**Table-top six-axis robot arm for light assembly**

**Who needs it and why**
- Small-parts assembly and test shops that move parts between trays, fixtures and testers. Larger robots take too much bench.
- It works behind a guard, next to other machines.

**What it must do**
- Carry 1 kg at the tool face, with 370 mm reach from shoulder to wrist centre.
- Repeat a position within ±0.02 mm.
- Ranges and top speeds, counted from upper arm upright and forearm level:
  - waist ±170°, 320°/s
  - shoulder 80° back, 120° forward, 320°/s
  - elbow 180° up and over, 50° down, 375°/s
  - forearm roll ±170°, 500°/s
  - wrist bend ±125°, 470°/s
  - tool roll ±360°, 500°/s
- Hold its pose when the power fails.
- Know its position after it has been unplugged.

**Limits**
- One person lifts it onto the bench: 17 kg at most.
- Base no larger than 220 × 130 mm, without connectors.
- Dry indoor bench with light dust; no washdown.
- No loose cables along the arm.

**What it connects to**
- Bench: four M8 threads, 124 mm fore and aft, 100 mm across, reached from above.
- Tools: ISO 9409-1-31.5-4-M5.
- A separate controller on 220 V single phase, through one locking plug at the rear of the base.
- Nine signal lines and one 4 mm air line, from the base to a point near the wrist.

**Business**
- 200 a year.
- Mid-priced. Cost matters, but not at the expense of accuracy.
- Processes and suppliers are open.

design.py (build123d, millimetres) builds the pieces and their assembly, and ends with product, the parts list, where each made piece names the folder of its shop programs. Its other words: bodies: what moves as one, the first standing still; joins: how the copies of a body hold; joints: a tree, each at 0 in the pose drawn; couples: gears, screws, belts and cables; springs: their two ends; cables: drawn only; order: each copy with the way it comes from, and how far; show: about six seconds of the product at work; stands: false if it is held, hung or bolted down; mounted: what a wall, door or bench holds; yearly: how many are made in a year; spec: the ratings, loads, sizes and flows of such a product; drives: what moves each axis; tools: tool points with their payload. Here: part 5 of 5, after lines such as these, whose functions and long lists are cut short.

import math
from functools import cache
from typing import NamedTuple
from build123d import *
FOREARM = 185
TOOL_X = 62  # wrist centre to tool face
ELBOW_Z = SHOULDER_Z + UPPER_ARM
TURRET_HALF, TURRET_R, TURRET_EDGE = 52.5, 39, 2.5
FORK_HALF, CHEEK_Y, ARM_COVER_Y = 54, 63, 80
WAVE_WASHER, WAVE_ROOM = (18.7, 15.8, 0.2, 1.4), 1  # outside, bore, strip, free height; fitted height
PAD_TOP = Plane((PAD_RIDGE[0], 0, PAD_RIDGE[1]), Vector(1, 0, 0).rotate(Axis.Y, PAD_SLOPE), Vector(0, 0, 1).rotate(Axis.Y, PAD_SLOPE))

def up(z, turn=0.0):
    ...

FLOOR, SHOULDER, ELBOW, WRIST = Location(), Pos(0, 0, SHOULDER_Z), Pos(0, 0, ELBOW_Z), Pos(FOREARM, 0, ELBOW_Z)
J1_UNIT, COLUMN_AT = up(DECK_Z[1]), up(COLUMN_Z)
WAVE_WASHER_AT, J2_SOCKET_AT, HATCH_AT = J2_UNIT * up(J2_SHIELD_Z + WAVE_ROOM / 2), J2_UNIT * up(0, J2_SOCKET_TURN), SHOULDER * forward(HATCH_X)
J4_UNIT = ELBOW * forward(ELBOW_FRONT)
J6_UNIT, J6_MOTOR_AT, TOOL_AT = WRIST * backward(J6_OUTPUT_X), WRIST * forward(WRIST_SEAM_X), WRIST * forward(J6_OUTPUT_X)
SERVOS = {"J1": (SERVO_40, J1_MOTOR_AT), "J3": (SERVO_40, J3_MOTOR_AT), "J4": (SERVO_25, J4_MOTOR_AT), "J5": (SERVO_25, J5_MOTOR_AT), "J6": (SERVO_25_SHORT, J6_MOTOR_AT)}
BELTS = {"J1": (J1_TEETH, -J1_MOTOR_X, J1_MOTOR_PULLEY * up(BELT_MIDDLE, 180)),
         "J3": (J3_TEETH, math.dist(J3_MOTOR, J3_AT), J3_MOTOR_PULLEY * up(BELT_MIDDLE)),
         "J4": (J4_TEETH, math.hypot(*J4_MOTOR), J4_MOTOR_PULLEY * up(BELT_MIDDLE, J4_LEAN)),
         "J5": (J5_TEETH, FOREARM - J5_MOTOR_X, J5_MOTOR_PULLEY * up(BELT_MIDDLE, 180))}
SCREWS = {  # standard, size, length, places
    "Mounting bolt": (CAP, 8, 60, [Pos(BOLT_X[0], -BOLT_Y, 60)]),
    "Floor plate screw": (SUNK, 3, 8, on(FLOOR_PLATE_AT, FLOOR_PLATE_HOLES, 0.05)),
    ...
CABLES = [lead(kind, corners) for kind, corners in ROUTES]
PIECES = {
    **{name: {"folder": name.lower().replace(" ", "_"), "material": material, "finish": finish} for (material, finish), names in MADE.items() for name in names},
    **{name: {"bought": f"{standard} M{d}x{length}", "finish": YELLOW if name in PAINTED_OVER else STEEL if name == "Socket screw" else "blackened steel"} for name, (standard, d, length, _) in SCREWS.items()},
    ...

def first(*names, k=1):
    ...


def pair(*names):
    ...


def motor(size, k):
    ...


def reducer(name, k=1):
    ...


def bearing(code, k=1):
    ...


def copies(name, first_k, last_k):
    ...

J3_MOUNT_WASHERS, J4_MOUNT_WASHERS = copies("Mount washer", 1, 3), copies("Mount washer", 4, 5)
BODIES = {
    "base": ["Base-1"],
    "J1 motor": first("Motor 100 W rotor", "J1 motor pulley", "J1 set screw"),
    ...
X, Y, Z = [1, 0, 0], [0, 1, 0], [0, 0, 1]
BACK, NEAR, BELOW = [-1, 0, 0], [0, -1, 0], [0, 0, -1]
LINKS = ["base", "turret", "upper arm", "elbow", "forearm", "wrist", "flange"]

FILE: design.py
# Each torque is the lower of the reducer's rating and of what the motor gives through it at 70%. The sealed hollow shafts lose more:
# J1 has 0.70 N m after its belt, less 0.30 of drag, times 50; J4 has 0.145 less 0.07, times 50. Both motors reach 6000 rpm.
# Stretched with 1 kg, J2 carries 18 N m and J3 6.2; their brakes hold 35 and 25 N m, and more with the reducers' drag.
# The ranges are the controller's. Padded stops lie 2 degrees beyond them at J1, at J3 and behind J2.
AXES = {  # place, direction, range, degrees a second, reducer's ratio, rated and peak N m
    "J1": (J1_UNIT, Z, [-170, 170], 320, 50, 20, 44),
    "J2": (SHOULDER, Y, [-80, 120], 320, 100, 25, 57),
    "J3": (ELBOW, Y, [-180, 50], 375, 80, 15, 29),
    "J4": (J4_UNIT, X, [-170, 170], 500, 50, 3.5, 8.3),
    "J5": (WRIST, Y, [-125, 125], 470, 50, 1.8, 3.3),
    "J6": (TOOL_AT, X, [-360, 360], 500, 50, 1.8, 3.3),
}
REDUCERS = {**{axis: reducer(axis) for axis in ("J1", "J2", "J3", "J4")}, "J5": reducer("Wrist"), "J6": reducer("Wrist", 2)}
MOTORS = {"J1": motor(100, 1), "J2": ["J2 stator-1", "J2 rotor-1"], "J3": motor(100, 2), "J4": motor(33, 1), "J5": motor(33, 2), "J6": motor(22, 1)}
PULLEYS = {axis: first(f"{axis} motor pulley", f"{axis} pulley") for axis in BELTS}
JOINTS, COUPLES, DRIVES = [], [], []
for (axis, (place, way, travel, speed, ratio, rated, peak)), parent, link in zip(AXES.items(), LINKS, LINKS[1:]):
    hinge = {"type": "hinge", "on": parent, "at": list(place.position), "axis": way}
    JOINTS += [{"name": axis, **hinge, "moves": link, "range": travel}, {"name": f"{axis} input", **hinge, "moves": f"{axis} input"}]
    COUPLES.append({"follows": f"{axis} input", "drive": axis, "ratio": -ratio, "between": [REDUCERS[axis][2], REDUCERS[axis][1]], "unit": True})
    DRIVES.append({"joint": axis, "by": [MOTORS[axis][0], MOTORS[axis][-1]], "rated": rated, "peak": peak, "speed": speed, "brake": axis != "J6"})
    if axis in PULLEYS:
        JOINTS.append({"name": f"{axis} motor", **hinge, "moves": f"{axis} motor", "at": list(SERVOS[axis][1].position)})
        COUPLES.append({"follows": f"{axis} motor", "drive": f"{axis} input", "between": PULLEYS[axis], "belt": f"{axis} belt-1"})

# The outer rings of the 6805 and 6802 bearings float. So does the rear one of the J2 motor, on its wave washer.
JOINS = [
    *[[f"Bearing {code} inner-{k}", shaft, "press"] for code, shaft in (("6800", "J2 rotor shaft-1"), ("688", "J3 input shaft-1"), ("695", "J5 input shaft-1")) for k in (1, 2)],
    *[[f"Bearing {code} outer-{k}", seat, "glue"] for code, seat in (("688", "J3 adapter-1"), ("695", "J5 adapter-1")) for k in (1, 2)],
    *[[a, b, "press"] for a, b in (("Bearing 6805 inner-1", "Arm stub-1"), ("Bearing 6805 inner-2", "Arm stub-2"), ("Bearing 6802 inner-1", "Wrist stub-1"),
                                   ("Stop lug-1", "Column-1"),
                                   ("J2 shaft seal-1", "J2 motor housing-1"), ("J3 shaft seal-1", "J3 adapter-1"), ("J5 shaft seal-1", "J5 adapter-1"),
                                   ("Output plug-1", "J2 flexspline-1"), ("Output plug-2", "J3 flexspline-1"), *zip(pair("Wrist output plug"), pair("Wrist flexspline")),
                                   ("Dowel-1", "Column-1"), ("Dowel-2", "J2 hub-1"), ("Nose dowel-1", "Wrist body-1"), ("Nose dowel-2", "Wrist body-1"))],
    *[[pin, "Stop block-1", "press"] for pin in copies("Stop pin", 1, 3)],
    ["Air insert-1", "Connector pad-1", "press"],  # its knurl is melted in
    *[[a, b, "tie"] for a, b in (("Harness tie-1", "Column bracket-1"), ("Harness tie-2", "Tie plate-1"), ("Harness tie-3", "Tie plate-1"), ("Elbow tie-1", "Elbow bracket-1"),
                                 ("Plug tie-1", "Elbow bracket-1"), ("Plug tie-1", "Elbow socket-1"), ("J4 motor tie-1", "Motor 33 W brake-1"),
                                 ("Sleeve tie-1", "J4 sleeve-1"), ("Plug saddle-1", "J6 socket-1"), ("J6 tie-1", "Motor 22 W case-1"), ("J6 tie-2", "Motor 22 W encoder-1"))],
    *[[a, b, "snap"] for a, b in (("Arm bush-1", "Arm stub-1"), ("Arm bush-2", "Arm stub-2"), ("Wrist bush-1", "Wrist stub-1"))],
    *[[a, b, "glue"] for a, b in (("Bearing 6800 outer-1", "J2 motor housing-1"), ("J2 stator-1", "J2 motor housing-1"), ("J2 socket-1", "J2 end shield-1"), ("Stop pad-1", "Upper arm-1"),
                                  ("J2 rotor-1", "J2 rotor shaft-1"), ("J2 brake disc-1", "J2 rotor shaft-1"), ("J2 encoder disc-1", "J2 rotor shaft-1"))],
    *[[pad, "Upper arm-1", "glue"] for pad in pair("J3 stop pad")],
]


def put(names, way=None, travel=40):
    names = [names] if isinstance(names, str) else names
    return {"put": names, "from": way, "travel": travel} if way else {"put": names}


def drive_in(*names, only=None):
    """One step for each direction in which these screws go in."""
    steps = []
    for name in names:
        _, _, length, places = SCREWS[name]
        ways = {}
        for k, place in enumerate(places, 1):
            if only is None or k in only:
                ways.setdefault(tuple(round(v, 4) + 0.0 for v in Plane(place).z_dir), []).append(f"{name}-{k}")
        steps += [put(screws, list(way), length + 8) for way, screws in ways.items()]
    return steps


def group(name, *steps):
    return {"group": name, "steps": list(steps)}


def wind(axis):
    """A belt is laid round its motor's pulley, and goes in with the motor, sideways onto the reducer's pulley, which has no flange.
    A spring gauge draws the motor along its slots while the screws are tightened: 60 N at J1 and J3, 40 N at J4 and J5."""
    return {"put": [f"{axis} belt-1"], "in_place": "wound"}


def tie_on(*names):
    return {"put": list(names), "in_place": "tied"}


PAD_UP = list(PAD_TOP.z_dir)
PAD_DOWN = list(-PAD_TOP.z_dir)
ORDER = [
    put("Base-1"),
    put(first("Socket seal", "Socket housing", "Socket insert"), BACK), *drive_in("Socket screw"),
    group("stop", put("Stop block-1"), put("Stop slider-1", X), put(copies("Stop spring", 1, 6), BACK), put(copies("Stop pin", 1, 3), Y, 75)), put("@stop", Z), *drive_in("Stop screw"),
    put("Earth lug-1", Z), put("Earth washer-1", Z), *drive_in("Earth screw", only=[1]),

    group("J1 reducer", put(REDUCERS["J1"]), put("J1 sleeve-1", Z, 70), *drive_in("J1 sleeve screw"), put("J1 pulley-1", BELOW), *drive_in("J1 hub set screw")),
    group("turret", put("Column-1"), put("Dowel-1", Z), put("Stop lug-1", X), put("Column bracket-1", BELOW, 80), *drive_in("Column bracket screw"), tie_on("Harness tie-1"),
          put("Turret-1", Z), *drive_in("Column screw", "Turret plug"),
          put("Earth lug-2", BELOW, 70), put("Earth washer-2", BELOW, 70), *drive_in("Earth screw", only=[2]), put("@J1 reducer", BELOW), *drive_in("J1 output screw")),
    put("@turret", Z, 130), *drive_in("J1 housing screw"),
    group("J1 motor", put(MOTORS["J1"]), put("J1 motor plate-1", BELOW), *drive_in("J1 motor screw"), put("J1 motor pulley-1", BELOW), *drive_in("J1 set screw"), wind("J1")),
    put("@J1 motor", BELOW, 135), *drive_in("J1 plate screw"),
    put("Harness guide-1", BELOW), *drive_in("Guide screw"), put("Floor plate-1", BELOW), *drive_in("Floor plate screw"),
    group("rear cover", put("Rear cover-1"), put(pair("Seam strap"), X), *drive_in("Strap screw", only=(1, 2, 5, 6))),
    put("@rear cover", BACK, 190), *drive_in("Lip screw", only=(1, 2, 4, 5)),
    group("panel", put("Rear panel-1"), put(pair("Corner bracket", "Board spacer"), X), *drive_in("Bracket screw"), put("Battery board-1", X), *drive_in("Board screw"),
          put("Signal socket-1", BACK), put("Signal nut-1", X), put("Signal cap-1", BACK), put("Air fitting-1", BACK), put("Air nut-1", X)),
    put("@panel", BACK, 65), *drive_in("Panel screw", "Corner screw"),
    put("Front cover-1", X, 70), *drive_in("Strap screw", only=(3, 4, 7, 8)), *drive_in("Lip screw", only=(3, 6)),

    group("J2 rotor", put("J2 rotor shaft-1"), put("J2 rotor-1", Y, 60), put(bearing("6800"), NEAR), put(bearing("6800", 2), Y)),
    group("J2 drive", put("J2 motor housing-1"), put("J2 shaft seal-1", Y, 50), put("J2 stator-1", Y), put("@J2 rotor", Y, 70), put("Wave washer-1", Y), put("J2 end shield-1", Y), *drive_in("J2 shield screw"),
          put("J2 socket-1", Y), put(first("J2 brake", "J2 brake disc"), Y), *drive_in("J2 brake screw"), put(first("J2 encoder", "J2 encoder disc"), Y), *drive_in("J2 encoder screw"),
          put("J2 O-ring-1", NEAR), put(REDUCERS["J2"], NEAR), put("End lock washer-1", NEAR), *drive_in("J2 end screw"), put("Output plug-1", NEAR)),
    put("@J2 drive", NEAR, 100), *drive_in("J2 housing screw"),
    # Through the hatch, the J2 leads are plugged in and the harness is led up to the stub.
    put("Turret hatch-1", X), *drive_in("Hatch screw"),
    group("upper arm", put("Upper arm-1"), put("Stop pad-1", BELOW, 20), put("J3 stop pad-1", Z, 20), put("J3 stop pad-2", X, 20)),
    group("J2 hub", put("J2 hub-1"), put("Dowel-2", NEAR)),
    put("@upper arm", Z, 100), put("@J2 hub", NEAR), *drive_in("J2 output screw", "Hub screw"),
    group("J2 stub", put("Arm stub-1"), put("Arm bush-1", Y), put(bearing("6805"), NEAR)),
    put("@J2 stub", Y), *drive_in("Arm stub screw", only=range(1, 7)),

    group("elbow", put("Elbow housing-1"), put(REDUCERS["J3"], NEAR), *drive_in("J3 output screw")),
    {"put": ["@elbow"], "path": [[0, (FORK_HALF - TURRET_HALF) / 2, 0], [0, 0, 90]]},
    group("J3 shaft", put("J3 input shaft-1"), put(bearing("688"), Y), put(bearing("688", 2), NEAR)),
    group("J3 input", put("J3 adapter-1"), put("J3 shaft seal-1", NEAR), put("@J3 shaft", NEAR), put("J3 pulley-1", NEAR), *drive_in("J3 set screw", only=[2]), put("J3 O-ring-1", Y)),
    put("@J3 input", NEAR, 50), *drive_in("J3 housing screw"), put("End lock washer-2", Y, 100), *drive_in("J3 end screw"), put("Output plug-2", Y, 100),
    group("J3 stub", put("Arm stub-2"), put("Arm bush-2", Y), put(bearing("6805", 2), NEAR)),
    put("@J3 stub", Y), *drive_in("Arm stub screw", only=range(7, 13)),
    group("J3 motor", put(MOTORS["J3"]), put("J3 motor mount-1", NEAR), *drive_in("J3 motor screw"), put("J3 motor pulley-1", NEAR), *drive_in("J3 set screw", only=[1]), wind("J3")),
    put("@J3 motor", NEAR, 120), put(J3_MOUNT_WASHERS, NEAR), *drive_in("J3 mount screw"),
    put("Tie plate-1", Y), *drive_in("Tie plate screw"), tie_on(*copies("Harness tie", 2, 3)),

    group("J4 reducer", put(REDUCERS["J4"]), put("J4 sleeve-1", X, 70), *drive_in("J4 sleeve screw"), tie_on("Sleeve tie-1"), put("J4 pulley-1", BACK), *drive_in("J4 hub set screw")),
    group("forearm", put("Forearm-1"), put("@J4 reducer", BACK, 50), *drive_in("J4 output screw")),
    put("@forearm", X), *drive_in("J4 housing screw"),
    group("J4 motor", put(MOTORS["J4"]), put("J4 motor mount-1", X), *drive_in("J4 motor screw"), put("J4 motor pulley-1", X), *drive_in("J4 set screw"), wind("J4")),
    put("@J4 motor", BACK, 80), put(J4_MOUNT_WASHERS, BACK, 65), *drive_in("J4 mount screw"), tie_on("J4 motor tie-1"),
    # The forearm's harness ends at this connector and union; parted here, it lets a new J4 belt pass.
    group("elbow bracket", put("Elbow bracket-1"), put(first("Elbow socket", "Elbow plug"), BELOW), put("Air union-1", BELOW), tie_on("Plug tie-1")),
    put("@elbow bracket", BACK), *drive_in("Elbow bracket screw"), tie_on("Elbow tie-1"),

    put("Wrist body-1", X, 80),
    group("J5 shaft", put("J5 input shaft-1"), put(bearing("695"), Y), put(bearing("695", 2), NEAR)),
    group("J5 input", put("J5 adapter-1"), put("J5 shaft seal-1", NEAR), put("@J5 shaft", NEAR), put("J5 pulley-1", NEAR), *drive_in("J5 set screw", only=[2]),
          put("J5 O-ring-1", Y), put(REDUCERS["J5"], Y), *drive_in("J5 housing screw", "J5 end screw"), put("Wrist output plug-1", Y)),
    put("@J5 input", NEAR), *drive_in("J5 adapter screw", "J5 output screw"),
    group("J5 motor", put(MOTORS["J5"]), put("J5 motor plate-1", NEAR), *drive_in("J5 motor screw"), put("J5 motor pulley-1", NEAR), *drive_in("J5 set screw", only=[1]), wind("J5")),
    put("@J5 motor", NEAR, 95), *drive_in("J5 plate screw"),

    # The J6 reducer is bedded on liquid gasket, which isn't drawn
    group("J6", put("Wrist nose-1"), put(REDUCERS["J6"], X), *drive_in("J6 housing screw"), put(MOTORS["J6"], BACK), *drive_in("J6 motor screw", "J6 end screw"), tie_on(*pair("J6 tie")),
          put("Wrist output plug-2", X), put("Tool flange-1", X), *drive_in("Flange screw")),
    put(pair("Nose dowel"), X), put("@J6", X, 55), *drive_in("Nose screw"),
    # The J6 motor's flying leads come out by the open bearing bore; the stub is threaded over them, and they are plugged in the far bay.
    group("J5 stub", put("Wrist stub-1"), put("Wrist bush-1", Y), put(bearing("6802"), NEAR)),
    put("@J5 stub", Y), *drive_in("Wrist stub screw"),
    put(first("Plug saddle", "Cable saddle"), Y), *drive_in("Saddle screw"), put(first("J6 socket", "J6 plug"), BACK, 22),

    # The harness is threaded in as each joint is built
    group("pad", put("Connector pad-1"), put("Signal socket-2", PAD_UP), put("Signal nut-2", PAD_DOWN), put("Signal cap-2", PAD_UP), put("Air insert-1", Y), put("Air fitting-2", Y)),
    put("@pad", Z), *drive_in("Pad screw"),
    put("Forearm gasket-1", NEAR), put("Forearm cover-1", NEAR), put("Forearm gasket-2", Y), put("Forearm cover-2", Y), *drive_in("Forearm cover screw"),
    put("Cap gasket-1", BACK), put("Elbow cap-1", BACK), *drive_in("Cap screw"),
    put("Arm gasket-1", NEAR), put("Near arm cover-1", NEAR), put("Arm gasket-2", Y), put("Far arm cover-1", Y), *drive_in("Arm cover screw"),
    # The lever belongs to the socket and swings shut over the plug; drawn shut, it goes on with the plug
    put(first("Plug hood", "Plug gland", "Near lever arm", "Far lever arm", "Lever handle"), BACK),
    put("Mounting bolt-1", Z, 75),
]

product = {
    "name": "Six-axis table-top robot arm, 1 kg at 370 mm",
    "yearly": 200,
    "pieces": PIECES,
    "bodies": BODIES,
    "joins": JOINS,
    "joints": JOINTS,
    "couples": COUPLES,
    "drives": DRIVES,
    "springs": [{"copy": "Wave washer-1", **{end: ["turret", list((WAVE_WASHER_AT * up(s * WAVE_ROOM / 2)).position)] for end, s in (("from", -1), ("to", 1))}}],
    "tools": [{"on": "Tool flange-1", "at": [FOREARM + TOOL_X, 0, ELBOW_Z], "payload_kg": 1}],
    # The controller stands apart. It takes 220 V single phase through its breaker, fuses each rail and feeds the main connector:
    #   motor rail, 310 V DC link, 0.4 kW, 18 contacts: six servo drives, one for each axis, each with U, V, W and earth in its power lead.
    #     J1, J3: 1.1 A rated, 3.3 A peak. J2: 1.2 and 3.6 A. J4, J5: 0.7 and 2.1 A. J6: 0.5 and 1.5 A.
    #   brake rail, 24 V 1 A, 6 contacts: one output of each drive J1 to J5, 0.17 A, on a pair in the power lead.
    #   encoder rail, 5 V 0.6 A, 4 contacts: one RS-485 bus that the six drives share. Each encoder has its address and takes 0.1 A.
    #     J1 has its own lead from the insert, J2 to J4 a drop that is spliced into the bus lead, J5 one from the J6 socket; J6 ends the bus.
    #   backup rail, 3.6 V 0.3 mA: the primary cell on the battery board, through a fuse, a diode and 100 ohms; nothing charges it.
    #     The battery lead runs to the insert, where the encoder leads tap it.
    #   tool lines, 24 V 0.5 A: nine cores from the round socket on the rear panel to the one on the forearm. Air: 4 mm, to 0.6 MPa.
    #   earth: a lead from the insert to its own screw in the base; a 0.5 mm2 link joins the core of the J2 power lead, at the J2 socket, to its own screw in the column.
    #     Each further link is earthed through the flange of the motor that it carries.
    # The stop button and the guard switch go in two channels to the controller's safety relay. It opens the motor rail's
    # contactors and the brake rail, so that the springs close all brakes. The arm works behind that guard.
    # There is no fan: each motor gives its heat through its flange to its link.
    # The power leads of J5 and J6, the bus and the tool lines pass the connector in the elbow; those of J6 also the one in the forearm.
    # The keyed plugs in the motors' sockets and the splices of the bus aren't drawn
    "cables": CABLES,
    "order": ORDER,
    "show": [
        {"move": {"J1": -60, "J2": 35, "J3": 10, "J5": 45}, "seconds": 1},
        {"move": {"J2": 62, "J3": 3, "J5": 25, "J6": 90}, "seconds": 0.7},
        {"move": {"J2": 10, "J3": -25, "J5": 70}, "seconds": 0.7},
        {"move": {"J1": 20, "J2": -25, "J3": -10, "J4": 120, "J5": -60, "J6": -180}, "seconds": 1.1},
        {"move": {"J1": 115, "J2": 35, "J3": 10, "J4": 0, "J5": 45, "J6": -90}, "seconds": 1.1},
        {"move": {"J2": 62, "J3": 3, "J5": 25}, "seconds": 0.6},
        {"move": {"J1": 0, "J2": 0, "J3": 0, "J5": 0, "J6": 0}, "seconds": 1.1},
    ],
    "stands": False,
    "mounted": ["Base-1", "Mounting bolt-1"],
    "spec": {"grams": 15000, "volts": 220, "watts": 400, "mates": [["Tool flange-1", "PCD 31.5"]]},
}
